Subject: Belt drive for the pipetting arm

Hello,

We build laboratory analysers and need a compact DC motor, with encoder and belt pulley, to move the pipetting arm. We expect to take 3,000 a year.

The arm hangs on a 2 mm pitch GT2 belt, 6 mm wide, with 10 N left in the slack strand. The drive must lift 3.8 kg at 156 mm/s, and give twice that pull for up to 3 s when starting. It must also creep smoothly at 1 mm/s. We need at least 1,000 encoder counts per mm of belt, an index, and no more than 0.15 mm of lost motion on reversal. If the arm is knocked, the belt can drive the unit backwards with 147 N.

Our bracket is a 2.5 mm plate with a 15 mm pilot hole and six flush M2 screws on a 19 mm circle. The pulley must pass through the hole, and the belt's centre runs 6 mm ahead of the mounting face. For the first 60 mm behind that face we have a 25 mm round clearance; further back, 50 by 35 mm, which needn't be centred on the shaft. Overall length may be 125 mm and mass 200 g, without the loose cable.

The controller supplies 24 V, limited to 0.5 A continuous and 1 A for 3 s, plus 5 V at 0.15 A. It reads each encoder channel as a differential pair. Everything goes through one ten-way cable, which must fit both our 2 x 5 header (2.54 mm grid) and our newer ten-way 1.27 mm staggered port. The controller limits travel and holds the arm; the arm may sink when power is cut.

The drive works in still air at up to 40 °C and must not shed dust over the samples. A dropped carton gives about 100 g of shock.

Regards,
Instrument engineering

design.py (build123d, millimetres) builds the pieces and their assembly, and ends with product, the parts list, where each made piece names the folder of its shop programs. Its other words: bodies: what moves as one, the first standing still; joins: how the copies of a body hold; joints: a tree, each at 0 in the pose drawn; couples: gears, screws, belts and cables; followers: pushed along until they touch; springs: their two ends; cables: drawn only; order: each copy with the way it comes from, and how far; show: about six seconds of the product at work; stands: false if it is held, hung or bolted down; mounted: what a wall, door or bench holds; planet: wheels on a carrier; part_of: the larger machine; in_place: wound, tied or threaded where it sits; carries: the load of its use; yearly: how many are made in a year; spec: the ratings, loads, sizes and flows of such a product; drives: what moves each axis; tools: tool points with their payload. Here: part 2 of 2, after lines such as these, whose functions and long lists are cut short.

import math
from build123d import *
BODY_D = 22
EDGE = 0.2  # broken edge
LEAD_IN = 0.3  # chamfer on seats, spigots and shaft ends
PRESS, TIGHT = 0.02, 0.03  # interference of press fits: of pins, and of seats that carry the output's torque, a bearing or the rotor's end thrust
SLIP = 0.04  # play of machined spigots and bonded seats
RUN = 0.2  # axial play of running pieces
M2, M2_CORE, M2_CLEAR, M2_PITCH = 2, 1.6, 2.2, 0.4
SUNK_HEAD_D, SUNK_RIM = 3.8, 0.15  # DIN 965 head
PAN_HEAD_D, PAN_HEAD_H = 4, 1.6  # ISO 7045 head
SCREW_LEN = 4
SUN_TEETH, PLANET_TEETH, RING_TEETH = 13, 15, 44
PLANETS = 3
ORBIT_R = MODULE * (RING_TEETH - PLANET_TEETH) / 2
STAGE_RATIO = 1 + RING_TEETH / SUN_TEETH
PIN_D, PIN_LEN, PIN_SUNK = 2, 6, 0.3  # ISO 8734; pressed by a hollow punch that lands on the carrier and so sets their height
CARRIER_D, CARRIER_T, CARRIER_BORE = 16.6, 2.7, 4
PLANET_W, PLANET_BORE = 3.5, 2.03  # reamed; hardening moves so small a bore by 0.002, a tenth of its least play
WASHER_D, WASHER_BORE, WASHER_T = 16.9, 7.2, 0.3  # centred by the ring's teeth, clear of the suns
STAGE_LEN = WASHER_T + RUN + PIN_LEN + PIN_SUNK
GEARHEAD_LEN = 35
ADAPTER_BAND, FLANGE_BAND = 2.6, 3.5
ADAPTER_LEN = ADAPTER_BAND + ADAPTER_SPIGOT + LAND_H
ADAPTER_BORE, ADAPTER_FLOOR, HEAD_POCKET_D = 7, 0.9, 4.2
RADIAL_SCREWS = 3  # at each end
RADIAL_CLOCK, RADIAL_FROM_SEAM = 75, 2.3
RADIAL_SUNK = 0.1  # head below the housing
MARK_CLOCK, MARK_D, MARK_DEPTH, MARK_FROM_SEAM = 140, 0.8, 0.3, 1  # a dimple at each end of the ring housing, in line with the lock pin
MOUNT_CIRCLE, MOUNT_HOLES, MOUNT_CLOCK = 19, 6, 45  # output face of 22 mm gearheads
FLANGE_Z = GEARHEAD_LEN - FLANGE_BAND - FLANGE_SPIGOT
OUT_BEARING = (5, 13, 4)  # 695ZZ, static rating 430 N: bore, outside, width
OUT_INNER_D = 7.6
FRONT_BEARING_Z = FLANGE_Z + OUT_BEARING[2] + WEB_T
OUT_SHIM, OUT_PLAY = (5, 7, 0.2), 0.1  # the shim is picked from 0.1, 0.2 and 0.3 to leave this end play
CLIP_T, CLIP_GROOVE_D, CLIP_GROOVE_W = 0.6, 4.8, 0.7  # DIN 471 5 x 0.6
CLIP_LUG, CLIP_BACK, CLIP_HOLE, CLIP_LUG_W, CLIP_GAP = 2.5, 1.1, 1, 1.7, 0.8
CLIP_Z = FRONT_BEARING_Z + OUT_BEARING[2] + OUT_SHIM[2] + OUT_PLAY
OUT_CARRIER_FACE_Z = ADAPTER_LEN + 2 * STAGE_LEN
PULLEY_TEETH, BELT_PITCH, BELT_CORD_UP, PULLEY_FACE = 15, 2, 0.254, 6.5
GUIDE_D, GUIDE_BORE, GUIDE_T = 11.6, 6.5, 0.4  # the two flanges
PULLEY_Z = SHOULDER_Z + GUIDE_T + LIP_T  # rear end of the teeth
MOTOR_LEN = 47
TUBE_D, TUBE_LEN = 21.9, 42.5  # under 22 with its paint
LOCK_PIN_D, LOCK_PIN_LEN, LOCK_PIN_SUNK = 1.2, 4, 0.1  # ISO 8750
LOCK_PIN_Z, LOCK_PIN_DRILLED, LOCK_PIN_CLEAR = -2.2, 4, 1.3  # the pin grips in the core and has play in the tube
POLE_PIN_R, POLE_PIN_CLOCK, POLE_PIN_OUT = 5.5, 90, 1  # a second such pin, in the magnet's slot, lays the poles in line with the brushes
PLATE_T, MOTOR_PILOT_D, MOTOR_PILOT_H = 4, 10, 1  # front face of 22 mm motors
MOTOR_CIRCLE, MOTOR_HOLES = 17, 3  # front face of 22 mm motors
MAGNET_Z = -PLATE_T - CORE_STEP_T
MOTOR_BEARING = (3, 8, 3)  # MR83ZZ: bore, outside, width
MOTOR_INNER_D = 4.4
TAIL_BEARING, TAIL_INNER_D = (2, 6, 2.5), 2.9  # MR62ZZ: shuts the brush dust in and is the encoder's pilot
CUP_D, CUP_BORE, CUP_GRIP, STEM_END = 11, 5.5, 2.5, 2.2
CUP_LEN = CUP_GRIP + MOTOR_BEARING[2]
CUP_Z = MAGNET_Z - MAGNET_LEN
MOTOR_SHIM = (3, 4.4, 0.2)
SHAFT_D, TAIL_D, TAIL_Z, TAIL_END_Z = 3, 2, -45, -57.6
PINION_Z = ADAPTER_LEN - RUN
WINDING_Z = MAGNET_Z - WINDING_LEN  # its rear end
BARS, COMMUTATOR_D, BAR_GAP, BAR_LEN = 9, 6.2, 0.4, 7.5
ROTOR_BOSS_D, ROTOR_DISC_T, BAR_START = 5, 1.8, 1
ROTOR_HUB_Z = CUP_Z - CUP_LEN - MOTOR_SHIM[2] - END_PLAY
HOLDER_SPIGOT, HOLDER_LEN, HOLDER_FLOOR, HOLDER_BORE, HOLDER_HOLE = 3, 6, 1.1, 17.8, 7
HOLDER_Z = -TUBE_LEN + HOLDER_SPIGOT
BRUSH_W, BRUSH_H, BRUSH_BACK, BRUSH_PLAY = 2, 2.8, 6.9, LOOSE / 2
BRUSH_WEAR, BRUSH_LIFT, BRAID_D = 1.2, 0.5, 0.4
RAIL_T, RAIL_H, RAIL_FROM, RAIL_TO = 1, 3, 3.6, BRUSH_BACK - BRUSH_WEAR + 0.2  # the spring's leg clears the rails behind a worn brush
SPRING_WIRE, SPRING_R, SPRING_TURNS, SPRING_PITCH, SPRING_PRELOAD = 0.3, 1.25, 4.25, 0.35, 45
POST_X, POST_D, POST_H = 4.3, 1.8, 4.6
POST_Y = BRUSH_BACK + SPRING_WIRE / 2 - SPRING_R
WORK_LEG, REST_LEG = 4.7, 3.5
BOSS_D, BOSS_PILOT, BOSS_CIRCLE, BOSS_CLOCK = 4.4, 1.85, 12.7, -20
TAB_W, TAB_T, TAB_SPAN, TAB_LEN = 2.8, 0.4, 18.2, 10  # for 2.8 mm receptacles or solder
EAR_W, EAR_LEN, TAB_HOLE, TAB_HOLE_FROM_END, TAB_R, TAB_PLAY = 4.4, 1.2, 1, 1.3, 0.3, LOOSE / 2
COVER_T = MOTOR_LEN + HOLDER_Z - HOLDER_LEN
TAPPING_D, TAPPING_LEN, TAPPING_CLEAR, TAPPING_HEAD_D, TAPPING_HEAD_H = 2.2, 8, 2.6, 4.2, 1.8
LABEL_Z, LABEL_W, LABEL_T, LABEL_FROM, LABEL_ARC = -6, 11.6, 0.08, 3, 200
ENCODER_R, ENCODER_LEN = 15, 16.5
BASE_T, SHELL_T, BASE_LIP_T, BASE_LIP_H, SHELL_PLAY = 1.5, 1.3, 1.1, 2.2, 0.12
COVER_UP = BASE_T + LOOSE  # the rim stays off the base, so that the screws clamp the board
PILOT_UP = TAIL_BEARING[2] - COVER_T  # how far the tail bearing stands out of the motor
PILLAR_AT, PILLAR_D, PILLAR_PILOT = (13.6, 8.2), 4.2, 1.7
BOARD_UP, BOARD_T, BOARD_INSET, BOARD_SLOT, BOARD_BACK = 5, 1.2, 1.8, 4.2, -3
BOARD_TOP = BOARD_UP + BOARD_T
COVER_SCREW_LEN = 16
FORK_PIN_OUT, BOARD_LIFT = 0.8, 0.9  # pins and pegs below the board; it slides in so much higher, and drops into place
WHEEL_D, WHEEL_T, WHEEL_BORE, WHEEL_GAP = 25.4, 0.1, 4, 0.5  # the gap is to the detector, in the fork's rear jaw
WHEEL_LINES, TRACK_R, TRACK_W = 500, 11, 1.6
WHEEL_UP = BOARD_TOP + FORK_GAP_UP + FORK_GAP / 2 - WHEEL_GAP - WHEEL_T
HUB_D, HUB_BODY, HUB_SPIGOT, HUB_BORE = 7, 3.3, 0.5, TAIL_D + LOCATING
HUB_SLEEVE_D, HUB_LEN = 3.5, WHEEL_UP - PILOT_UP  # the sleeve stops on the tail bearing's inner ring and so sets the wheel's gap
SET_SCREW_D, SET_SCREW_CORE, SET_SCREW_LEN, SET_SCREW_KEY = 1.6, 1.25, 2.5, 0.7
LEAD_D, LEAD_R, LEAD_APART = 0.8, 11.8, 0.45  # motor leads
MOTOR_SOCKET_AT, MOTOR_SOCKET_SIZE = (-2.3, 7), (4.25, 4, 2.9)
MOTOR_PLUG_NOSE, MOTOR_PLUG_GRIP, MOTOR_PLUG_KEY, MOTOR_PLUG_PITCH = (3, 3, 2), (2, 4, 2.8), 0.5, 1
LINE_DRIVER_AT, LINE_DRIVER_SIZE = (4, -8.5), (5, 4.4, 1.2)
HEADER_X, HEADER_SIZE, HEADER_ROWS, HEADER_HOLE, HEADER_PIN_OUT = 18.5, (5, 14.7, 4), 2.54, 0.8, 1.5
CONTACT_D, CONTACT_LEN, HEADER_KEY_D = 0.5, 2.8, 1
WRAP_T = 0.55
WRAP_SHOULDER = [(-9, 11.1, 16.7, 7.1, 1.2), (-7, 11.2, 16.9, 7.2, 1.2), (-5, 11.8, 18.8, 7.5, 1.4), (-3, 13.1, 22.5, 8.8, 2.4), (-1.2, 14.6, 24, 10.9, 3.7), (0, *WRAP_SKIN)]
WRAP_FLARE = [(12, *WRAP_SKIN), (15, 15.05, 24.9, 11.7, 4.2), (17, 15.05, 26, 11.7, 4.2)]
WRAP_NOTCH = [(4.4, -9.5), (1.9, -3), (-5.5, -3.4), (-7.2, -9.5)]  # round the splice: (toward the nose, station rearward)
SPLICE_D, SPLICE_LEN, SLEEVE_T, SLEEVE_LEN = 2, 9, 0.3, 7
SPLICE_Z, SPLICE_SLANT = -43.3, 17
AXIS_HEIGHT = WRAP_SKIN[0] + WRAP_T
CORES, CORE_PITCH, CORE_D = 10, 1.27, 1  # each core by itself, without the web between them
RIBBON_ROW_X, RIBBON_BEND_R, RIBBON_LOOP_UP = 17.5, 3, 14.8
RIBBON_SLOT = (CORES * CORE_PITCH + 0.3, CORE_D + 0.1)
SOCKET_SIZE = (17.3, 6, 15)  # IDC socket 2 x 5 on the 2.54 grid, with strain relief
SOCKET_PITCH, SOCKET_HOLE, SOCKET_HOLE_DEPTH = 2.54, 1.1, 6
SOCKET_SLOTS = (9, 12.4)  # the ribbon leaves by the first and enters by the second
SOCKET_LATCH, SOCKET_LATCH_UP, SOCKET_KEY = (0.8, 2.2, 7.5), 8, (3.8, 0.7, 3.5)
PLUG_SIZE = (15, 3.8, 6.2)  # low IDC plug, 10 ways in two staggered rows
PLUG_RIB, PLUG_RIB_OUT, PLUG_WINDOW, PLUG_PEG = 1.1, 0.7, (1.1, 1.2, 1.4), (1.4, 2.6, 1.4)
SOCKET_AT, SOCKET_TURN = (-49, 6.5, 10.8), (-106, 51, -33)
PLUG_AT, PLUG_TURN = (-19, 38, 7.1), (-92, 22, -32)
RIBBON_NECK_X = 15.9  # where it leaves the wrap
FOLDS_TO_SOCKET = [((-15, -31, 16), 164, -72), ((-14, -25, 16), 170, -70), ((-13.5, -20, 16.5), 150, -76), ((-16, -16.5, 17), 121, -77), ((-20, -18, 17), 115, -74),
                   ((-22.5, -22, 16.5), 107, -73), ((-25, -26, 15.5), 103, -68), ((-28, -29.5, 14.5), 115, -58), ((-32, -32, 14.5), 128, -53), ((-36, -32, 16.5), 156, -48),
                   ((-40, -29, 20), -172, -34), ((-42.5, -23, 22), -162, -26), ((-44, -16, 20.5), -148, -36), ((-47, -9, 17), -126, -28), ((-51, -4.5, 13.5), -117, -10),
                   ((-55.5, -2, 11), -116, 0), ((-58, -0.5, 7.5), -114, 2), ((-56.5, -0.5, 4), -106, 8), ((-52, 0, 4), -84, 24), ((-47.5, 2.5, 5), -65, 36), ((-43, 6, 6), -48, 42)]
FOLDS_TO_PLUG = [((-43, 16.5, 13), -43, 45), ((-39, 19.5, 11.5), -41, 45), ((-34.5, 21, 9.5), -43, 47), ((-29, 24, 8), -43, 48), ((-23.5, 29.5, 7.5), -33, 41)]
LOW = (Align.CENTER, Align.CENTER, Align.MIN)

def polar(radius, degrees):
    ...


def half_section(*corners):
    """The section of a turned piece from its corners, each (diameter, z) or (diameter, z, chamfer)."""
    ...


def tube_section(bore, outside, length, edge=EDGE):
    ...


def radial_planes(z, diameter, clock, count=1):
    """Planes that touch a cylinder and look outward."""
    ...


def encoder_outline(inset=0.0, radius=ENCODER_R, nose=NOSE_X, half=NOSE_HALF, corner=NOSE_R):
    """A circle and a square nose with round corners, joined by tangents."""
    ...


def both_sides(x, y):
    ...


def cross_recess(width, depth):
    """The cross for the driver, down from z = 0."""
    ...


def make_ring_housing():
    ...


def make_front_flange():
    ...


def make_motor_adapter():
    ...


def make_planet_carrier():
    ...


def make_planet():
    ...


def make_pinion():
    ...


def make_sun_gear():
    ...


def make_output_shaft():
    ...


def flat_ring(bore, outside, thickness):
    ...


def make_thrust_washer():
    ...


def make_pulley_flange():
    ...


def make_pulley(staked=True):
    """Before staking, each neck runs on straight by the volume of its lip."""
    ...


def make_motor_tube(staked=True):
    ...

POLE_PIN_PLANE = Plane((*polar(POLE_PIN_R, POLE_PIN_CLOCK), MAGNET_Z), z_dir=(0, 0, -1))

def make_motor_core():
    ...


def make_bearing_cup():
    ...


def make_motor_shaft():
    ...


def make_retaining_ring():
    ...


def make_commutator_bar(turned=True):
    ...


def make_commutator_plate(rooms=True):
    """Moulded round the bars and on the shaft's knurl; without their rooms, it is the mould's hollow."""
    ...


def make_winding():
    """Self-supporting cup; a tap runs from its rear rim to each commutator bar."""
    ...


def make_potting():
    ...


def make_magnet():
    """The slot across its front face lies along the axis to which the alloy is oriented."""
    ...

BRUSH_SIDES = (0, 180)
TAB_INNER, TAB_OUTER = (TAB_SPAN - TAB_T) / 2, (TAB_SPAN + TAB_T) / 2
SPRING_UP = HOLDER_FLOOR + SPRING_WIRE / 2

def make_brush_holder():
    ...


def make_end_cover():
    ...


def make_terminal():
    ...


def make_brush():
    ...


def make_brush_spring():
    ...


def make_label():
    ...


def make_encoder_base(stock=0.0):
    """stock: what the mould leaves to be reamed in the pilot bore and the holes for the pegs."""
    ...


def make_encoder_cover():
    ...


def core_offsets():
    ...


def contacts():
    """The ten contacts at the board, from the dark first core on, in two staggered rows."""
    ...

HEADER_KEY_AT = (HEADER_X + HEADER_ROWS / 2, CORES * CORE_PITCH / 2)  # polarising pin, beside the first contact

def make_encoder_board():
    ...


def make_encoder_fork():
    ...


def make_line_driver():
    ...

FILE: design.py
def make_code_wheel():
    with BuildPart() as wheel:
        with BuildSketch():
            Circle(WHEEL_D / 2)
            Circle(WHEEL_BORE / 2, mode=Mode.SUBTRACT)
            with PolarLocations(TRACK_R, WHEEL_LINES // 5):  # every fifth line
                Rectangle(TRACK_W, 5 * math.pi * TRACK_R / WHEEL_LINES, mode=Mode.SUBTRACT)
            with Locations((TRACK_R - 1.2 * TRACK_W, 0)):  # index
                Rectangle(TRACK_W / 2, 5 * math.pi * TRACK_R / WHEEL_LINES, mode=Mode.SUBTRACT)
        extrude(amount=WHEEL_T)
    return wheel.part


def make_wheel_hub():
    spigot, neck, end = WHEEL_BORE - SLIP, HUB_LEN - HUB_BODY, HUB_LEN + HUB_SPIGOT
    with BuildPart() as hub:
        revolve(half_section((HUB_BORE, 0, EDGE), (HUB_SLEEVE_D, 0, LEAD_IN), (HUB_SLEEVE_D, neck), (HUB_D, neck, EDGE), (HUB_D, HUB_LEN),
                             (spigot, HUB_LEN), (spigot, end, EDGE), (HUB_BORE, end)), Axis.Z)
        with Locations(*radial_planes(HUB_LEN - HUB_BODY / 2, HUB_D, 90)):  # tapped right through, for balance
            Hole(SET_SCREW_D / 2)
    return hub.part


def make_wrap():
    with BuildPart() as wrap:
        for grown, mode in ((WRAP_T, Mode.ADD), (0, Mode.SUBTRACT)):
            for rows in (WRAP_SHOULDER, [WRAP_SHOULDER[-1], WRAP_FLARE[0]], WRAP_FLARE):
                loft([Plane.XY.offset(z) * encoder_outline(-grown, *sizes) for z, *sizes in rows], mode=mode)
        with BuildSketch(Plane.XZ) as notch:
            Polygon(*WRAP_NOTCH, align=None)
            fillet(notch.vertices().sort_by(Axis.Y)[-2:], 2)
        extrude(amount=2 * ENCODER_R, dir=(0, -1, 0), mode=Mode.SUBTRACT)
    return wrap.part


# ================================================================ harness
def make_lead_splice():
    with BuildPart() as splice:
        Cylinder(SPLICE_D / 2, SPLICE_LEN, align=LOW)
        fillet(splice.edges().sort_by(Axis.Z)[-1], SPLICE_D * 0.4)
    return splice.part


def make_splice_sleeve():
    return flat_ring(SPLICE_D, SPLICE_D + 2 * SLEEVE_T, SLEEVE_LEN)


def plug_pins():
    with BuildSketch() as pins:
        with Locations(*contacts()):
            Circle(CONTACT_D / 2)
        with Locations(HEADER_KEY_AT):
            Circle(HEADER_KEY_D / 2)
    return pins.sketch


def make_board_socket():
    with BuildPart() as socket:
        with Locations((HEADER_X, 0)):
            Box(*HEADER_SIZE, align=LOW)
        extrude(Plane.XY.offset(HEADER_SIZE[2]) * plug_pins(), CONTACT_LEN + EDGE, dir=(0, 0, -1), mode=Mode.SUBTRACT)
        with BuildSketch(), Locations(*contacts()):  # solder tails
            Circle(CONTACT_D / 2)
        extrude(amount=-BOARD_T - HEADER_PIN_OUT)
    return socket.part


def make_board_plug():
    length, width, height = PLUG_SIZE
    with BuildPart() as plug:
        with Locations((HEADER_X, 0)):
            Box(width, length, height, align=LOW)
        with Locations((RIBBON_ROW_X - RIBBON_SLOT[1] / 2, 0, height)):  # mouth for the ribbon
            Box(2 * RIBBON_SLOT[1], RIBBON_SLOT[0], BOARD_TOP + HEADER_SIZE[2] + height - RIBBON_LOOP_UP, align=(Align.MIN, Align.CENTER, Align.MAX), mode=Mode.SUBTRACT)
        extrude(plug_pins(), CONTACT_LEN, dir=(0, 0, -1))
    return plug.part


def motor_plug_nose(tight=0.0):
    """Along x from the socket's mouth; two cut corners key it."""
    length, width, height = MOTOR_PLUG_NOSE
    with BuildPart(mode=Mode.PRIVATE) as nose:
        with BuildSketch(Plane.YZ) as section:
            with Locations((0, MOTOR_SOCKET_SIZE[2] / 2)):
                Rectangle(width + tight, height)
            chamfer(section.vertices().group_by(Axis.Y)[0], MOTOR_PLUG_KEY)
        extrude(amount=length)
    return nose.part


def make_motor_socket():
    with BuildPart() as socket:
        Box(*MOTOR_SOCKET_SIZE, align=(Align.MIN, Align.CENTER, Align.MIN))
        add(motor_plug_nose(), mode=Mode.SUBTRACT)
    return socket.part


def make_motor_plug():
    with BuildPart() as plug:
        with Locations((0, 0, MOTOR_SOCKET_SIZE[2] / 2)):
            Box(*MOTOR_PLUG_GRIP, align=(Align.MAX, Align.CENTER, Align.CENTER))
        add(motor_plug_nose(TIGHT))
    return plug.part


def make_ribbon_socket():
    length, width, height = SOCKET_SIZE
    with BuildPart() as socket:
        Box(length, width, height, align=LOW)
        fillet(socket.edges().filter_by(Axis.X).group_by(Axis.Z)[-1], 0.8)
        with Locations((0, (width + SOCKET_KEY[1]) / 2, 0)):  # polarising key
            Box(*SOCKET_KEY, align=LOW)
        with GridLocations(SOCKET_PITCH, SOCKET_PITCH, CORES // 2, 2):
            Box(SOCKET_HOLE, SOCKET_HOLE, SOCKET_HOLE_DEPTH, align=LOW, mode=Mode.SUBTRACT)
        with Locations(*[(0, 0, z) for z in SOCKET_SLOTS]):
            Box(RIBBON_SLOT[0], width, RIBBON_SLOT[1], mode=Mode.SUBTRACT)
        with Locations((0, 0, SOCKET_LATCH_UP)), GridLocations(length - SOCKET_LATCH[0], 1, 2, 1):  # latches of the strain relief
            Box(*SOCKET_LATCH, mode=Mode.SUBTRACT)
            Box(SOCKET_LATCH[0], SOCKET_LATCH[1] / 2, SOCKET_LATCH[2] / 2, align=LOW)
    return socket.part


def make_ribbon_plug():
    length, width, height = PLUG_SIZE
    with BuildPart() as plug:
        Box(length, width, height, align=LOW)
        with Locations((0, 0, PLUG_RIB / 2), (0, 0, height - PLUG_RIB / 2)):
            Box(length, width + 2 * PLUG_RIB_OUT, PLUG_RIB)
        for k, x in enumerate(core_offsets()):  # a window on each face for every contact
            with Locations((x, 0, height / 2 + (-1) ** k * PLUG_WINDOW[2] * 0.7)), GridLocations(1, width, 1, 2):
                Box(*PLUG_WINDOW, mode=Mode.SUBTRACT)
        Box(*RIBBON_SLOT, height - PLUG_RIB, align=LOW, mode=Mode.SUBTRACT)
        with Locations(((length - PLUG_PEG[0]) / 2, (width + PLUG_PEG[1]) / 2, height - PLUG_PEG[2] / 2)):  # polarising peg
            Box(*PLUG_PEG)
    return plug.part


# ================================================================ standard parts
def bearing_inner(size, outside):
    with BuildPart() as ring:
        revolve(tube_section(size[0], outside, size[2], 0.1), Axis.Z)
    return ring.part


def bearing_outer(size, inner_ring_d):
    """The outer ring with its two shields."""
    _, outside, width = size
    lip, land, sunk = inner_ring_d + 0.3, outside - 1.2, 0.1
    with BuildPart() as ring:
        revolve(half_section((lip, sunk), (land, sunk), (land, 0), (outside, 0, EDGE), (outside, width, EDGE), (land, width), (land, width - sunk), (lip, width - sunk)), Axis.Z)
    return ring.part


def make_planet_pin():
    with BuildPart() as pin:
        Cylinder(PIN_D / 2, PIN_LEN, align=LOW)
        chamfer(pin.edges().filter_by(GeomType.CIRCLE), EDGE)
    return pin.part


def make_lock_pin():
    with BuildPart() as pin:
        revolve(tube_section(LOCK_PIN_D / 2, LOCK_PIN_D, LOCK_PIN_LEN, 0.1), Axis.Z)
    return pin.part


def make_circlip():
    inner, across = CLIP_GROOVE_D / 2, (CLIP_GAP + CLIP_LUG_W) / 2
    with BuildPart() as clip:
        with BuildSketch() as flat:
            with Locations((0, 0.2 * CLIP_BACK)):
                Circle(inner + 0.8 * CLIP_BACK)
            with Locations((-across, -0.6 * inner), (across, -0.6 * inner)):
                Rectangle(CLIP_LUG_W, inner + CLIP_LUG, align=(Align.CENTER, Align.MAX))
            Circle(inner + CLIP_LUG, mode=Mode.INTERSECT)
            Circle(inner, mode=Mode.SUBTRACT)
            Rectangle(CLIP_GAP, inner + 2 * CLIP_LUG, align=(Align.CENTER, Align.MAX), mode=Mode.SUBTRACT)
            fillet(flat.vertices(), 0.15 * CLIP_BACK)
            down = math.sqrt((inner + CLIP_LUG - CLIP_HOLE) ** 2 - across**2)
            with Locations((-across, -down), (across, -down)):
                Circle(CLIP_HOLE / 2, mode=Mode.SUBTRACT)
        extrude(amount=CLIP_T)
    return clip.part


SUNK_HEAD_H = SUNK_RIM + (SUNK_HEAD_D - M2) / 2


def make_countersunk_screw(length):
    with BuildPart() as screw:
        revolve(half_section((0, 0), (SUNK_HEAD_D, 0), (SUNK_HEAD_D, -SUNK_RIM), (M2, -SUNK_HEAD_H), (M2, -length, EDGE), (0, -length)), Axis.Z)
        add(cross_recess(2.2, 1), mode=Mode.SUBTRACT)
    return screw.part


def make_pan_screw(d, length, head_d, head_h, point):
    with BuildPart() as screw:
        revolve(half_section((0, head_h), (head_d, head_h, head_h / 2), (head_d, 0), (d, 0), (d, -length, point), (0, -length)), Axis.Z)
        with Locations((0, 0, head_h)):
            add(cross_recess(2, 1.1), mode=Mode.SUBTRACT)
    return screw.part


def make_set_screw():
    with BuildPart() as screw:
        revolve(half_section((0, 0), (SET_SCREW_D, 0), (SET_SCREW_D, -SET_SCREW_LEN, EDGE), (0, -SET_SCREW_LEN)), Axis.Z)
        with BuildSketch():
            RegularPolygon(SET_SCREW_KEY / 2, 6, major_radius=False)
        extrude(amount=-1, mode=Mode.SUBTRACT)
    return screw.part


# ================================================================ places
AXIS = Location(Plane((0, 0, AXIS_HEIGHT), x_dir=(-1, 0, 0), z_dir=(0, 1, 0)))
FRONT, REAR, UP = [0, 1, 0], [0, -1, 0], [0, 0, 1]


def forward(z, turn=0):
    """On the axis at station z, the piece's z toward the output."""
    return AXIS * Pos(0, 0, z) * Rot(0, 0, turn)


def rearward(z, turn=0):
    """On the axis at station z, the piece's z toward the encoder."""
    return forward(z) * Rot(180, 0, 0) * Rot(0, 0, turn)


def point(place, x=0, y=0, z=0):
    return [round(v, 3) for v in (place * Pos(x, y, z)).position]


def way(place, x=0, y=0, z=0):
    return [round(v, 4) for v in (place * Pos(x, y, z)).position - place.position]


STAGES_Z = [ADAPTER_LEN, ADAPTER_LEN + STAGE_LEN]  # rear face of each thrust washer
ORBIT = [k * 360 / PLANETS for k in range(PLANETS)]
PIN_PLACES = [forward(z + WASHER_T + RUN, a) * Pos(ORBIT_R, 0, 0) for z in STAGES_Z for a in ORBIT]
PLANET_PLACES = [pin * Rot(0, 0, -a * RING_TEETH / PLANET_TEETH) for pin, a in zip(PIN_PLACES, ORBIT * 2)]
RADIAL_PLACES = [AXIS * Location(plane) for z in (ADAPTER_BAND + RADIAL_FROM_SEAM, GEARHEAD_LEN - FLANGE_BAND - RADIAL_FROM_SEAM)
                 for plane in radial_planes(z, BODY_D - 2 * RADIAL_SUNK, RADIAL_CLOCK, RADIAL_SCREWS)]
OUT_BEARING_PLACES = [forward(FLANGE_Z), forward(FRONT_BEARING_Z)]
MOTOR_BEARING_PLACES = [rearward(MOTOR_PILOT_H), rearward(CUP_Z - CUP_GRIP)]
TAIL_BEARING_PLACE = rearward(HOLDER_Z - HOLDER_LEN)
LOCK_PIN_PLACE = AXIS * Location(radial_planes(LOCK_PIN_Z, TUBE_D - 2 * (LOCK_PIN_SUNK + LOCK_PIN_LEN), MARK_CLOCK)[0])
POLE_PIN_PLACE = AXIS * Location(POLE_PIN_PLANE.offset(POLE_PIN_OUT - LOCK_PIN_LEN))
BRUSH_PLACES = [rearward(HOLDER_Z, a) for a in BRUSH_SIDES]  # the lower brush, then the upper
ENCODER = rearward(-MOTOR_LEN)
SET_SCREW_PLACE = ENCODER * Location(radial_planes(WHEEL_UP - HUB_BODY / 2, TAIL_D + 2 * SET_SCREW_LEN, -90)[0])
MOTOR_SOCKET_PLACE = ENCODER * Pos(*MOTOR_SOCKET_AT, BOARD_TOP)
SPLICE_PLACE = forward(SPLICE_Z) * Pos(0, (TUBE_D + SPLICE_D) / 2 + SLEEVE_T, 0) * Rot(0, SPLICE_SLANT, 0)
SOCKET_PLACE = Pos(*SOCKET_AT) * Rot(*SOCKET_TURN)
PLUG_PLACE = Pos(*PLUG_AT) * Rot(*PLUG_TURN)


def lead(place, *stops, body="frame"):
    """Points of a cable, each (point, direction) in the frame of a piece."""
    return [[body, point(place, *at), way(place, *heading)] for at, heading in stops]


def ribbon_run(start, folds, end):
    """The way of each core. start and end: (place, direction of the ribbon's width in it, stops); between them lie the loose folds."""
    for offset in reversed(core_offsets()):
        first, last = (lead(place * Pos(Vector(width) * offset), *stops) for place, width, stops in (start, end))
        loose = [Vector(middle) + Vector(*polar(math.cos(math.radians(rise)), bearing), math.sin(math.radians(rise))) * offset for middle, bearing, rise in folds]
        line = [Vector(first[-1][1]), *loose, Vector(last[0][1])]
        headings = [((b - a).normalized() + (c - b).normalized()).normalized() for a, b, c in zip(line, line[1:], line[2:])]
        yield first + [["frame", [round(v, 2) for v in at], [round(v, 3) for v in heading]] for at, heading in zip(loose, headings)] + last


def ribbon():
    """From its plug in the cover's window, back under the wrap to the socket, and on to the white plug."""
    r, outer, round_socket = RIBBON_BEND_R, RIBBON_ROW_X + 2 * RIBBON_BEND_R, SOCKET_SIZE[1] / 2 + CORE_D
    under_wrap = [((RIBBON_ROW_X, 0, RIBBON_LOOP_UP), (0, 0, 1)), ((outer - r, 0, RIBBON_LOOP_UP + r), (1, 0, 0)),
                  ((outer, 0, RIBBON_LOOP_UP), (0, 0, -1)), ((outer, 0, 0), (0, 0, -1)), ((outer - r, 0, -r), (-1, 0, 0)), ((RIBBON_NECK_X + r, 0, -r), (-1, 0, 0)),
                  ((RIBBON_NECK_X, 0, -2 * r), (0, 0, -1)), ((RIBBON_NECK_X, 0, WRAP_SHOULDER[0][0]), (0, 0, -1))]
    back = SOCKET_SIZE[2] - 2
    into_socket = [((0, round_socket, back), (0, 0, 1)), ((0, 0, back + round_socket), (0, -1, 0)), ((0, -SOCKET_SIZE[1] / 2 - CORE_D / 2, SOCKET_SLOTS[1]), (0, 0.1, -1))]
    out_of_socket = [((0, 0, SOCKET_SLOTS[0]), (0, -1, 0)), ((0, -SOCKET_SIZE[1] / 2, SOCKET_SLOTS[0]), (0, -1, 0))]
    into_plug = [((0, 0, 0), (0, 0, 1)), ((0, 0, PLUG_SIZE[2] - PLUG_RIB), (0, 0, 1))]
    runs = [((ENCODER, (0, 1, 0), under_wrap), FOLDS_TO_SOCKET, (SOCKET_PLACE, (1, 0, 0), into_socket)),
            ((SOCKET_PLACE, (1, 0, 0), out_of_socket), FOLDS_TO_PLUG, (PLUG_PLACE, (1, 0, 0), into_plug))]
    return [{"d": CORE_D, "finish": "#7db8cc plastic" if k else "#16283a plastic", "through": through} for run in runs for k, through in enumerate(ribbon_run(*run))]


def motor_leads():
    """Plus: upper tab to the splice, and from there round behind the board to the motor plug. Minus: from the plug down to the lower tab.
    Each brush's braid reaches its tab in a loop that lasts the brush's wear."""
    bend, splice = LEAD_R - TAB_OUTER, -MOTOR_LEN - SPLICE_Z
    up = HOLDER_FLOOR + TAB_LEN - TAB_HOLE_FROM_END - HOLDER_LEN - COVER_T
    x, y, z = MOTOR_SOCKET_AT[0] - MOTOR_PLUG_GRIP[0], MOTOR_SOCKET_AT[1], BOARD_TOP + MOTOR_SOCKET_SIZE[2] / 2
    apart, drop, behind, over_tab = MOTOR_PLUG_PITCH / 2, (z - up) / 2, x - 2 * bend, BOARD_UP - LEAD_D
    r, low = 3 * BRAID_D, HOLDER_FLOOR + 0.6
    plus = [((x, y - apart, z), (-1, 0, 0)), ((behind, y - 2 * bend, z - drop / 2), (0, -1, -0.2)), ((behind + bend, -TAB_INNER + bend / 2, over_tab), (0.8, -1, 0)),
            ((-LEAD_APART - bend, -LEAD_R + LEAD_D, over_tab), (1, -0.4, 0)), ((-LEAD_APART, -LEAD_R, over_tab - bend), (0, 0, -1)), ((-LEAD_APART, -LEAD_R, splice), (0, 0, -1))]
    minus = [((x, y + apart, z), (-1, 0, 0)), ((x - drop, y, z - drop), (0, -0.2, -1)), ((x, TAB_INNER - bend, up), (1, -0.1, 0)),
             ((-bend, TAB_INNER - bend, up), (1, 0, 0)), ((0, TAB_INNER, up), (0, 1, 0))]
    braid = [((-1.5 * r, BRUSH_BACK + r, low), (-1, 0, 0)), ((-2.5 * r, BRUSH_BACK + r, low + r), (0, 0, 1)),
             ((-1.5 * r, BRUSH_BACK + r, low + 2 * r), (1, 0.3, 0)), ((-TAB_W / 3, TAB_INNER - BRAID_D / 2, low + 2 * r - EDGE), (1, 0.6, -0.3))]
    return [
        {"d": LEAD_D, "finish": "#8f6fb5 plastic", "through": lead(ENCODER, ((LEAD_APART, -TAB_OUTER, up), (0, -1, 0)), ((LEAD_APART, -LEAD_R, up - bend), (0, 0, -1)), ((LEAD_APART, -LEAD_R, splice), (0, 0, -1)))},
        {"d": LEAD_D, "finish": "#8f6fb5 plastic", "through": lead(ENCODER, *plus)},
        {"d": LEAD_D, "finish": "black plastic", "through": lead(ENCODER, *minus)},
        *[{"d": BRAID_D, "finish": "copper", "through": lead(place, ((-r / 2, BRUSH_BACK, low), (0, 1, 0)), body=f"brush {k}") + lead(place, *braid)}
          for k, place in enumerate(BRUSH_PLACES, 1)],
    ]


if __name__ == "__main__":
    planet, planet_pin, carrier, washer = make_planet(), make_planet_pin(), make_planet_carrier(), make_thrust_washer()
    pulley_flange, bar, brush, spring, terminal = make_pulley_flange(), make_commutator_bar(), make_brush(), make_brush_spring(), make_terminal()
    output_inner, output_outer = bearing_inner(OUT_BEARING, OUT_INNER_D), bearing_outer(OUT_BEARING, OUT_INNER_D)
    motor_inner, motor_outer, motor_shim = bearing_inner(MOTOR_BEARING, MOTOR_INNER_D), bearing_outer(MOTOR_BEARING, MOTOR_INNER_D), flat_ring(*MOTOR_SHIM)
    radial_screw, cover_screw, lock_pin = make_countersunk_screw(SCREW_LEN), make_countersunk_screw(COVER_SCREW_LEN), make_lock_pin()
    motor_screw = make_pan_screw(M2, SCREW_LEN, PAN_HEAD_D, PAN_HEAD_H, EDGE)
    base_screw = make_pan_screw(TAPPING_D, TAPPING_LEN, TAPPING_HEAD_D, TAPPING_HEAD_H, 0.9)
    assembly = Compound(children=[
        forward(0) * make_motor_core(),  # Motor core-1
        forward(0) * make_motor_tube(),  # Motor tube-1
        *[place * lock_pin for place in (LOCK_PIN_PLACE, POLE_PIN_PLACE)],  # Lock pin
        rearward(MAGNET_Z) * make_magnet(),  # Magnet-1
        rearward(CUP_Z) * make_bearing_cup(),  # Bearing cup-1
        *[place * motor_outer for place in MOTOR_BEARING_PLACES],  # Motor bearing outer ring
        *[place * motor_inner for place in MOTOR_BEARING_PLACES],  # Motor bearing inner ring
        *[place * motor_shim for place in (forward(MOTOR_PILOT_H), rearward(CUP_Z - CUP_LEN))],  # Motor shim
        forward(0) * make_motor_shaft(),  # Motor shaft-1
        forward(MOTOR_PILOT_H + MOTOR_SHIM[2]) * make_retaining_ring(),  # Retaining ring-1
        rearward(MAGNET_Z) * make_winding(),  # Winding-1
        rearward(WINDING_Z) * make_potting(),  # Potting-1
        rearward(ROTOR_HUB_Z) * make_commutator_plate(),  # Commutator plate-1
        *[rearward(ROTOR_HUB_Z - BAR_START, k * 360 / BARS) * bar for k in range(BARS)],  # Commutator bar
        rearward(HOLDER_Z) * make_brush_holder(),  # Brush holder-1
        *[place * Pos(0, 0, HOLDER_FLOOR + BRUSH_PLAY) * brush for place in BRUSH_PLACES],  # Brush
        *[place * Pos(POST_X, POST_Y, SPRING_UP) * spring for place in BRUSH_PLACES],  # Brush spring
        *[place * Pos(0, TAB_OUTER, HOLDER_FLOOR) * Rot(90, 0, 0) * terminal for place in BRUSH_PLACES],  # Terminal
        rearward(HOLDER_Z - HOLDER_LEN) * make_end_cover(),  # End cover-1
        TAIL_BEARING_PLACE * bearing_outer(TAIL_BEARING, TAIL_INNER_D),  # Tail bearing outer ring-1
        TAIL_BEARING_PLACE * bearing_inner(TAIL_BEARING, TAIL_INNER_D),  # Tail bearing inner ring-1
        forward(LABEL_Z, LABEL_FROM) * make_label(),  # Label-1
        forward(PINION_Z) * make_pinion(),  # Pinion-1
        forward(0) * make_motor_adapter(),  # Motor adapter-1
        *[forward(ADAPTER_FLOOR, k * 360 / MOTOR_HOLES) * Pos(MOTOR_CIRCLE / 2, 0, 0) * motor_screw for k in range(MOTOR_HOLES)],  # Motor screw
        forward(ADAPTER_BAND) * make_ring_housing(),  # Ring housing-1
        *[place * radial_screw for place in RADIAL_PLACES],  # Housing screw
        *[forward(z) * washer for z in STAGES_Z],  # Thrust washer
        *[place * planet for place in PLANET_PLACES],  # Planet
        *[place * planet_pin for place in PIN_PLACES],  # Planet pin
        *[forward(z + STAGE_LEN - CARRIER_T) * carrier for z in STAGES_Z],  # Planet carrier
        forward(STAGES_Z[1]) * make_sun_gear(),  # Sun gear-1
        forward(OUT_CARRIER_FACE_Z) * make_output_shaft(),  # Output shaft-1
        forward(FLANGE_Z) * make_front_flange(),  # Front flange-1
        *[place * output_outer for place in OUT_BEARING_PLACES],  # Output bearing outer ring
        *[place * output_inner for place in OUT_BEARING_PLACES],  # Output bearing inner ring
        rearward(CLIP_Z - OUT_PLAY) * flat_ring(*OUT_SHIM),  # Output shim-1
        forward(CLIP_Z) * make_circlip(),  # Circlip-1
        forward(PULLEY_Z) * make_pulley(),  # Pulley-1
        *[forward(z) * pulley_flange for z in (PULLEY_Z - GUIDE_T, PULLEY_Z + PULLEY_FACE)],  # Pulley flange
        ENCODER * make_encoder_base(),  # Encoder base-1
        *[ENCODER * Pos(*polar(BOSS_CIRCLE / 2, BOSS_CLOCK + a), BASE_T) * base_screw for a in (0, 180)],  # Base screw
        ENCODER * Pos(0, 0, PILOT_UP) * make_wheel_hub(),  # Wheel hub-1
        ENCODER * Pos(0, 0, WHEEL_UP) * make_code_wheel(),  # Code wheel-1
        SET_SCREW_PLACE * make_set_screw(),  # Set screw-1
        ENCODER * Pos(0, 0, BOARD_UP) * make_encoder_board(),  # Encoder board-1
        ENCODER * Pos(0, 0, BOARD_TOP) * make_encoder_fork(),  # Encoder fork-1
        ENCODER * Pos(0, 0, BOARD_TOP) * make_board_socket(),  # Board socket-1
        ENCODER * Pos(0, 0, BOARD_TOP + HEADER_SIZE[2]) * make_board_plug(),  # Board plug-1
        MOTOR_SOCKET_PLACE * make_motor_socket(),  # Motor socket-1
        MOTOR_SOCKET_PLACE * make_motor_plug(),  # Motor plug-1
        ENCODER * Pos(*LINE_DRIVER_AT, BOARD_TOP) * make_line_driver(),  # Line driver-1
        ENCODER * Pos(0, 0, COVER_UP) * make_encoder_cover(),  # Encoder cover-1
        *[ENCODER * Pos(x, y, ENCODER_LEN) * cover_screw for x, y in both_sides(*PILLAR_AT)],  # Cover screw
        ENCODER * make_wrap(),  # Wrap-1
        SPLICE_PLACE * make_lead_splice(),  # Lead splice-1
        SPLICE_PLACE * make_splice_sleeve(),  # Splice sleeve-1
        SOCKET_PLACE * make_ribbon_socket(),  # Ribbon socket-1
        PLUG_PLACE * make_ribbon_plug(),  # Ribbon plug-1
    ])


def made(folder, material, finish, **more):
    return {"folder": folder, "material": material, "finish": finish, **more}


def bought(name, material, finish, grams, **more):
    return {"bought": name, "material": material, "finish": finish, "grams": grams, **more}


def copies(name, *numbers):
    return [f"{name}-{n}" for n in numbers]


def sunk_thread(length, pitch):
    return [{"male": True, "d": M2, "pitch": pitch, "from": [0, 0, -SUNK_HEAD_H], "to": [0, 0, -length]}]


def put(names, side, travel):
    return {"put": [names] if isinstance(names, str) else names, "from": side, "travel": travel}


def hinge(name, on, moves, place):
    return {"name": name, "type": "hinge", "on": on, "moves": moves, "at": point(place), "axis": FRONT}


ALL_BARS = copies("Commutator bar", *range(1, BARS + 1))
RATIO = STAGE_RATIO**2
# The winding has 666 turns of 0.16 wire, 12 ohm cold. At rated torque and speed it takes 0.46 A at 23 V and loses 3.2 W, gears and brushes 1.1 W:
# in still air at 40 C the case settles at 94 C and the winding at 107 C of its 125.
TORQUE_CONSTANT, RATED_AMPS, PEAK_AMPS = 0.024, 0.5, 1  # N m/A; the currents are the host's limits
MOTOR_TORQUE, MOTOR_PEAK = TORQUE_CONSTANT * RATED_AMPS, TORQUE_CONSTANT * PEAK_AMPS
MOTOR_RPM, EFFICIENCY = 6000, 0.8  # the gearhead's limit, to which the host holds the motor; the least of gears and brushes together
RATED_TORQUE, PEAK_TORQUE = (round(torque * RATIO * EFFICIENCY, 2) for torque in (MOTOR_TORQUE, MOTOR_PEAK))
SHOCK_TORQUE = 0.7  # what the gears bear briefly when the belt drives them back
# Both strands pull on the shaft, and the front bearing takes 1.76 times that: 170 N at peak torque, 295 N in a shock.
PITCH_R, SLACK_PULL = PULLEY_TEETH * BELT_PITCH / (2 * math.pi) / 1000, 10  # m; N left in the slack strand
BELT_LOAD, BELT_SHOCK = (round(torque / PITCH_R + 2 * SLACK_PULL) for torque in (PEAK_TORQUE, SHOCK_TORQUE))

product = {
    "name": "22 mm coreless DC servo gearmotor with optical encoder and belt pulley",
    "yearly": 3000,
    "pieces": {
        "Pulley": made("pulley", "aluminium 6061-T6", "aluminium", set=True),
        "Pulley flange": made("pulley_flange", "stainless steel 304", "stainless steel"),
        "Front flange": made("front_flange", "aluminium 6061-T6", "#8a8f96 anodised aluminium"),
        "Ring housing": made("ring_housing", "stainless steel 420", "satin stainless steel"),
        "Motor adapter": made("motor_adapter", "aluminium 6061-T6", "#8a8f96 anodised aluminium"),
        "Output shaft": made("output_shaft", "stainless steel 420", "ground steel"),
        "Planet carrier": made("planet_carrier", "steel C45", "steel"),
        "Sun gear": made("sun_gear", "case-hardening steel 16MnCr5", "steel"),
        "Pinion": made("pinion", "case-hardening steel 16MnCr5", "steel"),
        "Planet": made("planet", "case-hardening steel 16MnCr5", "steel"),
        "Thrust washer": made("thrust_washer", "spring steel", "steel"),
        "Motor tube": made("motor_tube", "mild steel S235", "#2f3524 paint", set=True),
        "Motor core": made("motor_core", "aluminium 6061-T6", "aluminium"),
        "Bearing cup": made("bearing_cup", "aluminium 6061-T6", "aluminium"),
        "Motor shaft": made("motor_shaft", "stainless steel 420", "ground steel"),
        "Retaining ring": made("retaining_ring", "brass C360", "brass"),

        "Commutator plate": made("commutator_plate", "PPS-GF40", "#5a4a36 plastic"),
        "Commutator bar": made("commutator_bar", "copper", "copper"),
        "Brush holder": made("brush_holder", "PBT-GF30 V0", "#2b3024 plastic"),
        "End cover": made("end_cover", "PBT-GF30 V0", "#2b3024 plastic"),
        "Terminal": made("terminal", "brass C260", "tin"),
        "Brush spring": made("brush_spring", "stainless spring steel 301", "steel", flexible=True),
        "Encoder base": made("encoder_base", "PBT-GF30", "black plastic"),
        "Encoder cover": made("encoder_cover", "PC-ABS", "black plastic"),
        "Wheel hub": made("wheel_hub", "aluminium 6061-T6", "aluminium"),
        "Encoder board": made("encoder_board", "FR4", "green"),
        "Magnet": bought("AlNiCo 8 ring magnet 15.8 x 6 x 24, Br 0.82 T, Hc 131 kA/m, oriented along its face slot, unmagnetised", "AlNiCo magnet alloy", "dark grey steel", 29.2),
        "Winding": bought("ironless motor winding 18.4 x 16.4 x 32 with 9 taps, 24 V 6 W, 12 ohm", "self-bonding copper wire", "copper", 12.5),
        "Potting": bought("epoxy potting resin, rated 155 C", "epoxy resin", "#c9a55a plastic", 0.2),
        "Brush": bought("carbon brush 2 x 2.8 x 4 with braid, 1 A", "copper-graphite", "#4a3a34 graphite", 0.08),
        "Motor bearing outer ring": bought("ball bearing MR83ZZ 3 x 8 x 3", "bearing steel", "steel", 0.5),
        "Motor bearing inner ring": bought("ball bearing MR83ZZ 3 x 8 x 3", "bearing steel", "steel", 0.18),
        "Tail bearing outer ring": bought("ball bearing MR62ZZ 2 x 6 x 2.5", "bearing steel", "steel", 0.28),
        "Tail bearing inner ring": bought("ball bearing MR62ZZ 2 x 6 x 2.5", "bearing steel", "steel", 0.06),
        "Output bearing outer ring": {"bought": "BEARING 695"},
        "Output bearing inner ring": {"bought": "BEARING 695"},
        "Motor shim": bought("bearing shim washer 3 x 4.4 x 0.2", "stainless steel", "steel", 0.013),
        "Output shim": bought("bearing shim washer 5 x 7 x 0.2", "stainless steel", "steel", 0.03),
        "Circlip": bought("shaft circlip DIN 471 5 x 0.6, groove 4.8 x 0.7", "spring steel", "blackened spring steel", 0.09, flexible=True),
        "Planet pin": bought("hardened dowel pin 2 m6 x 6, steel, ISO 8734", "hardened steel, 60 HRC", "ground steel", 0.15),
        "Lock pin": bought("coiled spring pin ISO 8750 1.2 x 4", "spring steel", "blackened steel", 0.025),
        "Housing screw": bought("countersunk screw DIN 965 M2 x 4, cross recess", "stainless steel", "stainless steel", 0.11, threads=sunk_thread(SCREW_LEN, M2_PITCH)),
        "Motor screw": {"bought": "ISO7045 M2x4"},
        "Base screw": {"bought": "TAPPING 2.2x8"},
        "Cover screw": bought("countersunk thread-forming screw for plastics 2 x 16, cross recess", "steel", "blackened steel", 0.35, threads=sunk_thread(COVER_SCREW_LEN, -0.9)),
        "Set screw": {"bought": "ISO4026 M1.6x2.5"},
        "Code wheel": bought("etched code wheel 25.4 x 4 x 0.1, 500 lines and index", "nickel", "nickel", 0.41),
        "Encoder fork": bought("optical encoder sensor, 500 lines, A B and index, two locating pegs, 5 V 30 mA", "polycarbonate", "black plastic", 0.9),
        "Line driver": bought("quad differential line driver RS-422, 5 V, TSSOP-16", "epoxy resin", "black plastic", 0.06),
        "Wrap": bought("adhesive-lined heat-shrink sleeve 40/13, 26 long, shrinks at 90 C, rated 125 C", "polyolefin", "#1d1d20 rubber", 1.9, flexible=True),
        "Label": bought("self-adhesive foil label 38 x 12", "polyester film", "#dcdcd2 plastic", 0.05, flexible=True),
        "Lead splice": bought("wire end cap 2 x 9, rated 180 C", "silicone", "#8f6fb5 plastic", 0.05),
        "Splice sleeve": bought("heat-shrink sleeve 3.2/1.6, 7 long", "polyolefin", "#1d1d20 rubber", 0.02, flexible=True),
        "Board socket": bought("low board socket connector, 10 ways, 1.27 mm staggered, 1.2 A", "PBT, tinned contacts", "black plastic", 0.6),
        "Board plug": bought("low IDC plug connector with polarising pin, 10 ways, 1.27 mm staggered, 1.2 A", "PBT, tinned contacts", "black plastic", 0.7),
        "Motor socket": bought("SH side-entry header connector, 2 ways, 1 mm, 1 A", "PA6, tinned contacts", "#eeeae2 plastic", 0.06),
        "Motor plug": bought("SH crimp plug connector, 2 ways, 1 mm, 1 A", "PBT, tinned contacts", "#eeeae2 plastic", 0.04),
        "Ribbon socket": bought("IDC socket connector 2 x 5, 2.54 mm, with strain relief, 1 A", "PBT, gilded contacts", "#2f62b5 plastic", 1.8),
        "Ribbon plug": bought("low IDC plug connector, 10 ways, 1.27 mm staggered, 1.2 A", "PBT, tinned contacts", "#eeeae2 plastic", 0.7),
    },
    "bodies": {
        "frame": ["Motor core-1"],
        "output": ["Output shaft-1", "Planet carrier-2", *copies("Planet pin", 4, 5, 6), *copies("Output bearing inner ring", 1, 2), "Output shim-1", "Circlip-1",
                   "Pulley-1", *copies("Pulley flange", 1, 2)],
        "middle carrier": ["Planet carrier-1", "Sun gear-1", *copies("Planet pin", 1, 2, 3), "Thrust washer-2"],  # the washer lies loose and is dragged round
        "rotor": ["Motor shaft-1", "Pinion-1", "Retaining ring-1", *copies("Motor shim", 1, 2), *copies("Motor bearing inner ring", 1, 2), "Winding-1", "Potting-1",
                  "Commutator plate-1", *ALL_BARS, "Tail bearing inner ring-1", "Wheel hub-1", "Code wheel-1", "Set screw-1"],
        **{f"planet {k}": [f"Planet-{k}"] for k in range(1, 7)},
        **{f"brush {k}": [f"Brush-{k}"] for k in (1, 2)},
    },
    # The M2 screws of the gearhead and the set screw go in with thread locker; gears, pins and washers are greased.
    "joins": [
        ["Magnet-1", "Motor core-1", "glue"], ["Bearing cup-1", "Motor core-1", "press"], ["Bearing cup-1", "Magnet-1", "glue"],
        ["Motor tube-1", "Motor core-1", "glue"],  # retaining compound for 150 C, and the lock pin
        *[[pin, "Motor core-1", "press"] for pin in copies("Lock pin", 1, 2)],
        ["Motor bearing outer ring-1", "Motor core-1", "press"], ["Motor bearing outer ring-2", "Bearing cup-1", "press"],
        ["Commutator plate-1", "Motor shaft-1", "overmould"],  # on the knurl
        *[["Commutator plate-1", bar, "overmould"] for bar in ALL_BARS],
        ["Winding-1", "Commutator plate-1", "glue"],  # cured on a mandrel that centres the winding on the shaft; the epoxy also fills the gaps at the two flats
        *[["Winding-1", bar, "solder"] for bar in ALL_BARS],
        ["Potting-1", "Winding-1", "glue"], ["Potting-1", "Commutator plate-1", "glue"],
        ["Retaining ring-1", "Motor shaft-1", "press"], ["Pinion-1", "Motor shaft-1", "glue"],  # the pinion is driven by its flat
        ["Brush holder-1", "Motor tube-1", "glue"], ["Motor tube-1", "Brush holder-1", "stake"], ["Label-1", "Motor tube-1", "glue"],
        ["Tail bearing outer ring-1", "End cover-1", "glue"],
        ["End cover-1", "Brush holder-1", "glue"],  # where the shaft holds its bearing; the bead also shuts the notches round the tabs
        *[[f"Planet pin-{k + 1}", f"Planet carrier-{k // PLANETS + 1}", "press"] for k in range(2 * PLANETS)],
        ["Sun gear-1", "Planet carrier-1", "press"], ["Output shaft-1", "Planet carrier-2", "press"], ["Pulley-1", "Output shaft-1", "press"],
        *[[ring, "Front flange-1", "press"] for ring in copies("Output bearing outer ring", 1, 2)],
        *[[ring, "Output shaft-1", "press"] for ring in copies("Output bearing inner ring", 1, 2)],  # a light push fit, with retaining compound
        ["Circlip-1", "Output shaft-1", "snap"], *[["Pulley-1", flange, "stake"] for flange in copies("Pulley flange", 1, 2)],
        ["Code wheel-1", "Wheel hub-1", "glue"], *[[f"{part}-1", "Encoder board-1", "solder"] for part in ("Encoder fork", "Board socket", "Motor socket", "Line driver")],
        ["Board plug-1", "Board socket-1", "press"], ["Motor plug-1", "Motor socket-1", "press"],  # held by their contacts
        ["Wrap-1", "Encoder cover-1", "glue"],
        ["Splice sleeve-1", "Lead splice-1", "crimp"],  # shrunk on by heat
    ],
    "joints": [
        hinge("output", "frame", "output", forward(FRONT_BEARING_Z)),
        hinge("middle carrier", "frame", "middle carrier", forward(STAGES_Z[1])),
        hinge("rotor", "frame", "rotor", forward(0)),
        *[hinge(f"planet {k + 1}", ("middle carrier", "output")[k // PLANETS], f"planet {k + 1}", place * Pos(0, 0, PLANET_W / 2)) for k, place in enumerate(PLANET_PLACES)],
        # the range is a new brush's lift; as it wears it moves the other way, by BRUSH_WEAR
        *[{"name": f"brush {k}", "type": "slide", "on": "frame", "moves": f"brush {k}", "at": point(place, 0, RAIL_TO, HOLDER_FLOOR + BRUSH_H / 2), "axis": way(place, y=1), "range": [0, BRUSH_LIFT]}
          for k, place in enumerate(BRUSH_PLACES, 1)],
    ],
    "couples": [
        *[{"follows": f"planet {k}", "drive": "output", "ratio": -RING_TEETH / PLANET_TEETH, "between": [f"Planet-{k}", "Ring housing-1"], "planet": True} for k in (4, 5, 6)],
        {"follows": "middle carrier", "drive": "output", "ratio": STAGE_RATIO, "between": ["Sun gear-1", "Planet-4"], "planet": True},
        *[{"follows": f"planet {k}", "drive": "middle carrier", "ratio": -RING_TEETH / PLANET_TEETH, "between": [f"Planet-{k}", "Ring housing-1"], "planet": True} for k in (1, 2, 3)],
        {"follows": "rotor", "drive": "middle carrier", "ratio": STAGE_RATIO, "between": ["Pinion-1", "Planet-1"], "planet": True},
    ],
    "followers": [{"joint": f"brush {k}", "between": [f"Brush-{k}", *ALL_BARS], "toward": -1} for k in (1, 2)],
    "springs": [{"copy": f"Brush spring-{k}", "from": ["frame", point(place, POST_X + SPRING_R, POST_Y - REST_LEG, SPRING_UP)],
                 "to": [f"brush {k}", point(place, POST_X - WORK_LEG, POST_Y + SPRING_R, SPRING_UP + SPRING_TURNS * SPRING_PITCH)]} for k, place in enumerate(BRUSH_PLACES, 1)],
    "drives": [{"joint": "output", "by": ["Magnet-1", "Winding-1"], "rated": RATED_TORQUE, "peak": PEAK_TORQUE, "speed": round(MOTOR_RPM * 6 / RATIO), "brake": False}],
    "tools": [{"on": "Pulley-1", "at": point(forward(PULLEY_Z + PULLEY_FACE / 2)), "payload_kg": round(RATED_TORQUE / PITCH_R / 9.81, 1)}],  # what the belt lifts at rated torque
    # The ribbon has the usual ten-pole order: 1 motor plus, 2 5 V, 3 ground, 4 motor minus, 5 /A, 6 A, 7 /B, 8 B, 9 /I, 10 I.
    # Rails, both from the host's servo controller through the blue socket or the white plug:
    #   24 V motor rail from its H-bridge: cores 1 and 4, board, motor plug, violet and black leads, tabs, braids, brushes, winding.
    #   The controller's I2t limit guards the winding: 1 A for 3 s at most (12 K), 0.5 A rms for good; a following error of 3 s opens the bridge.
    #   5 V at 0.15 A: cores 2 and 3, for the fork and the line driver on the board.
    # Encoder A, B and index: fork, line driver, cores 5 to 10 as three pairs, to the controller's counter.
    # There is no brake, fan or stop button: the host's stop opens the H-bridge and leaves 5 V on.
    "cables": [*ribbon(), *motor_leads()],
    "order": [
        put("Motor core-1", FRONT, 10),
        put("Lock pin-2", REAR, 30),
        put("Magnet-1", REAR, 30),
        put("Bearing cup-1", REAR, 8),
        put(["Motor bearing outer ring-1", "Motor bearing inner ring-1"], FRONT, 6),
        put(["Motor bearing outer ring-2", "Motor bearing inner ring-2"], REAR, 6),
        put("Motor tube-1", REAR, 40),  # turned on its wet seat until the pin's holes meet
        put("Lock pin-1", way(LOCK_PIN_PLACE, z=1), 8),  # the stator is then magnetised, clocked by the tube's notch
        {"group": "rotor", "steps": [
            put("Motor shaft-1", FRONT, 10),
            put(ALL_BARS, REAR, 22),
            put("Commutator plate-1", FRONT, 58),
            put("Winding-1", REAR, 56),
            {"put": ["Potting-1"], "in_place": "poured"},  # then the commutator is turned, with the rotor held by its journal, and the rotor is balanced on the resin
            put("Motor shim-2", FRONT, 52),
        ]},
        put("@rotor", REAR, 60),
        put("Motor shim-1", FRONT, 15),
        put("Retaining ring-1", FRONT, 15),
        put("Pinion-1", FRONT, 8),
        put("Brush holder-1", REAR, 22),
        put(copies("Terminal", 1, 2), REAR, 20),
        put(copies("Brush", 1, 2), REAR, 20),
        put(copies("Brush spring", 1, 2), REAR, 20),
        {"group": "end cover", "steps": [put("End cover-1", REAR, 5), put(["Tail bearing outer ring-1", "Tail bearing inner ring-1"], REAR, 4)]},
        put("@end cover", REAR, 18),  # the motor is now shut, and is run in
        put("Motor adapter-1", FRONT, 16),
        put(copies("Motor screw", 1, 2, 3), FRONT, 18),
        {"group": "output carrier", "steps": [put("Planet carrier-2", FRONT, 5), put(copies("Planet pin", 4, 5, 6), REAR, 6), put("Output shaft-1", FRONT, 6)]},
        {"group": "middle carrier", "steps": [put("Planet carrier-1", FRONT, 5), put(copies("Planet pin", 1, 2, 3), REAR, 6), put("Sun gear-1", FRONT, 6)]},
        {"group": "pulley", "steps": [put("Pulley-1", FRONT, 5), put("Pulley flange-1", REAR, 3), put("Pulley flange-2", FRONT, 3)]},
        {"group": "gearhead", "steps": [
            put("Front flange-1", FRONT, 5),
            put(["Output bearing outer ring-1", "Output bearing inner ring-1"], REAR, 6),
            put("@output carrier", REAR, 26),  # a tube through the empty front seat and the web backs the rear bearing's inner ring
            put(["Output bearing outer ring-2", "Output bearing inner ring-2"], FRONT, 14),  # by a punch on both rings; a stepped anvil backs flange and shaft
            put("Output shim-1", FRONT, 11),
            put("Circlip-1", FRONT, 11),
            put("@pulley", FRONT, 10),
            put("Ring housing-1", REAR, 20),
            *[put(f"Housing screw-{k + 1}", way(RADIAL_PLACES[k], z=1), 6) for k in (3, 4, 5)],
            put(copies("Planet", 4, 5, 6), REAR, 22),
            put("Thrust washer-2", REAR, 16),
            put("@middle carrier", REAR, 22),
            put(copies("Planet", 1, 2, 3), REAR, 13),
            put("Thrust washer-1", REAR, 8),
        ]},
        put("@gearhead", FRONT, 14),
        *[put(f"Housing screw-{k + 1}", way(RADIAL_PLACES[k], z=1), 6) for k in (0, 1, 2)],
        put("Encoder base-1", REAR, 14),
        put(copies("Base screw", 1, 2), REAR, 20),
        {"group": "wheel", "steps": [put("Wheel hub-1", REAR, 5), put("Code wheel-1", REAR, 3), put("Set screw-1", UP, 5)]},
        put("@wheel", REAR, 12),  # up to the tail bearing, with the rotor pushed forward
        {"group": "board", "steps": [put("Encoder board-1", REAR, 5), put(["Encoder fork-1", "Board socket-1", "Motor socket-1", "Line driver-1"], REAR, 5)]},
        {"put": ["@board"], "path": [way(ENCODER, z=BOARD_LIFT), way(ENCODER, x=30)]},
        put("Motor plug-1", way(ENCODER, x=-1), 16),  # the signals are checked now, with the cover off
        put("Encoder cover-1", REAR, 18),
        put(copies("Cover screw", 1, 2), REAR, 18),
        put("Board plug-1", REAR, 12),  # the harness comes with its three connectors on, and tested
        put("Wrap-1", FRONT, 112),
        {"group": "splice", "steps": [put("Lead splice-1", UP, 5), put("Splice sleeve-1", way(SPLICE_PLACE, z=1), 11)]},
        put("@splice", way(SPLICE_PLACE, z=1), 12),
        put("Label-1", way(forward(0, LABEL_FROM + LABEL_ARC / 2), x=1), 16),
        put("Ribbon socket-1", UP, 20),
        put("Ribbon plug-1", way(AXIS, x=1), 20),
    ],
    "show": [{"move": {"output": 360}, "seconds": 2.5}, {"move": {"output": 270}, "seconds": 1}, {"move": {"output": 0}, "seconds": 2.5}],
    "carries": [{"on": ["Pulley-1"], "newtons": BELT_LOAD}],
    "stands": False,
    "mounted": ["Front flange-1"],
    "part_of": "pipetting arm of a laboratory analyser",
    "spec": {
        "grams": 175,
        "volts": 24,
        "watts": 6,
        "mates": [["Front flange-1", f"PCD {MOUNT_CIRCLE}"]],
        "loads": [{"joint": "output", "newton_metres": SHOCK_TORQUE}, {"on": "Pulley-1", "newtons": BELT_SHOCK, "way": [0, 0, -1], "at": point(forward(PULLEY_Z + PULLEY_FACE / 2))}],
    },
}
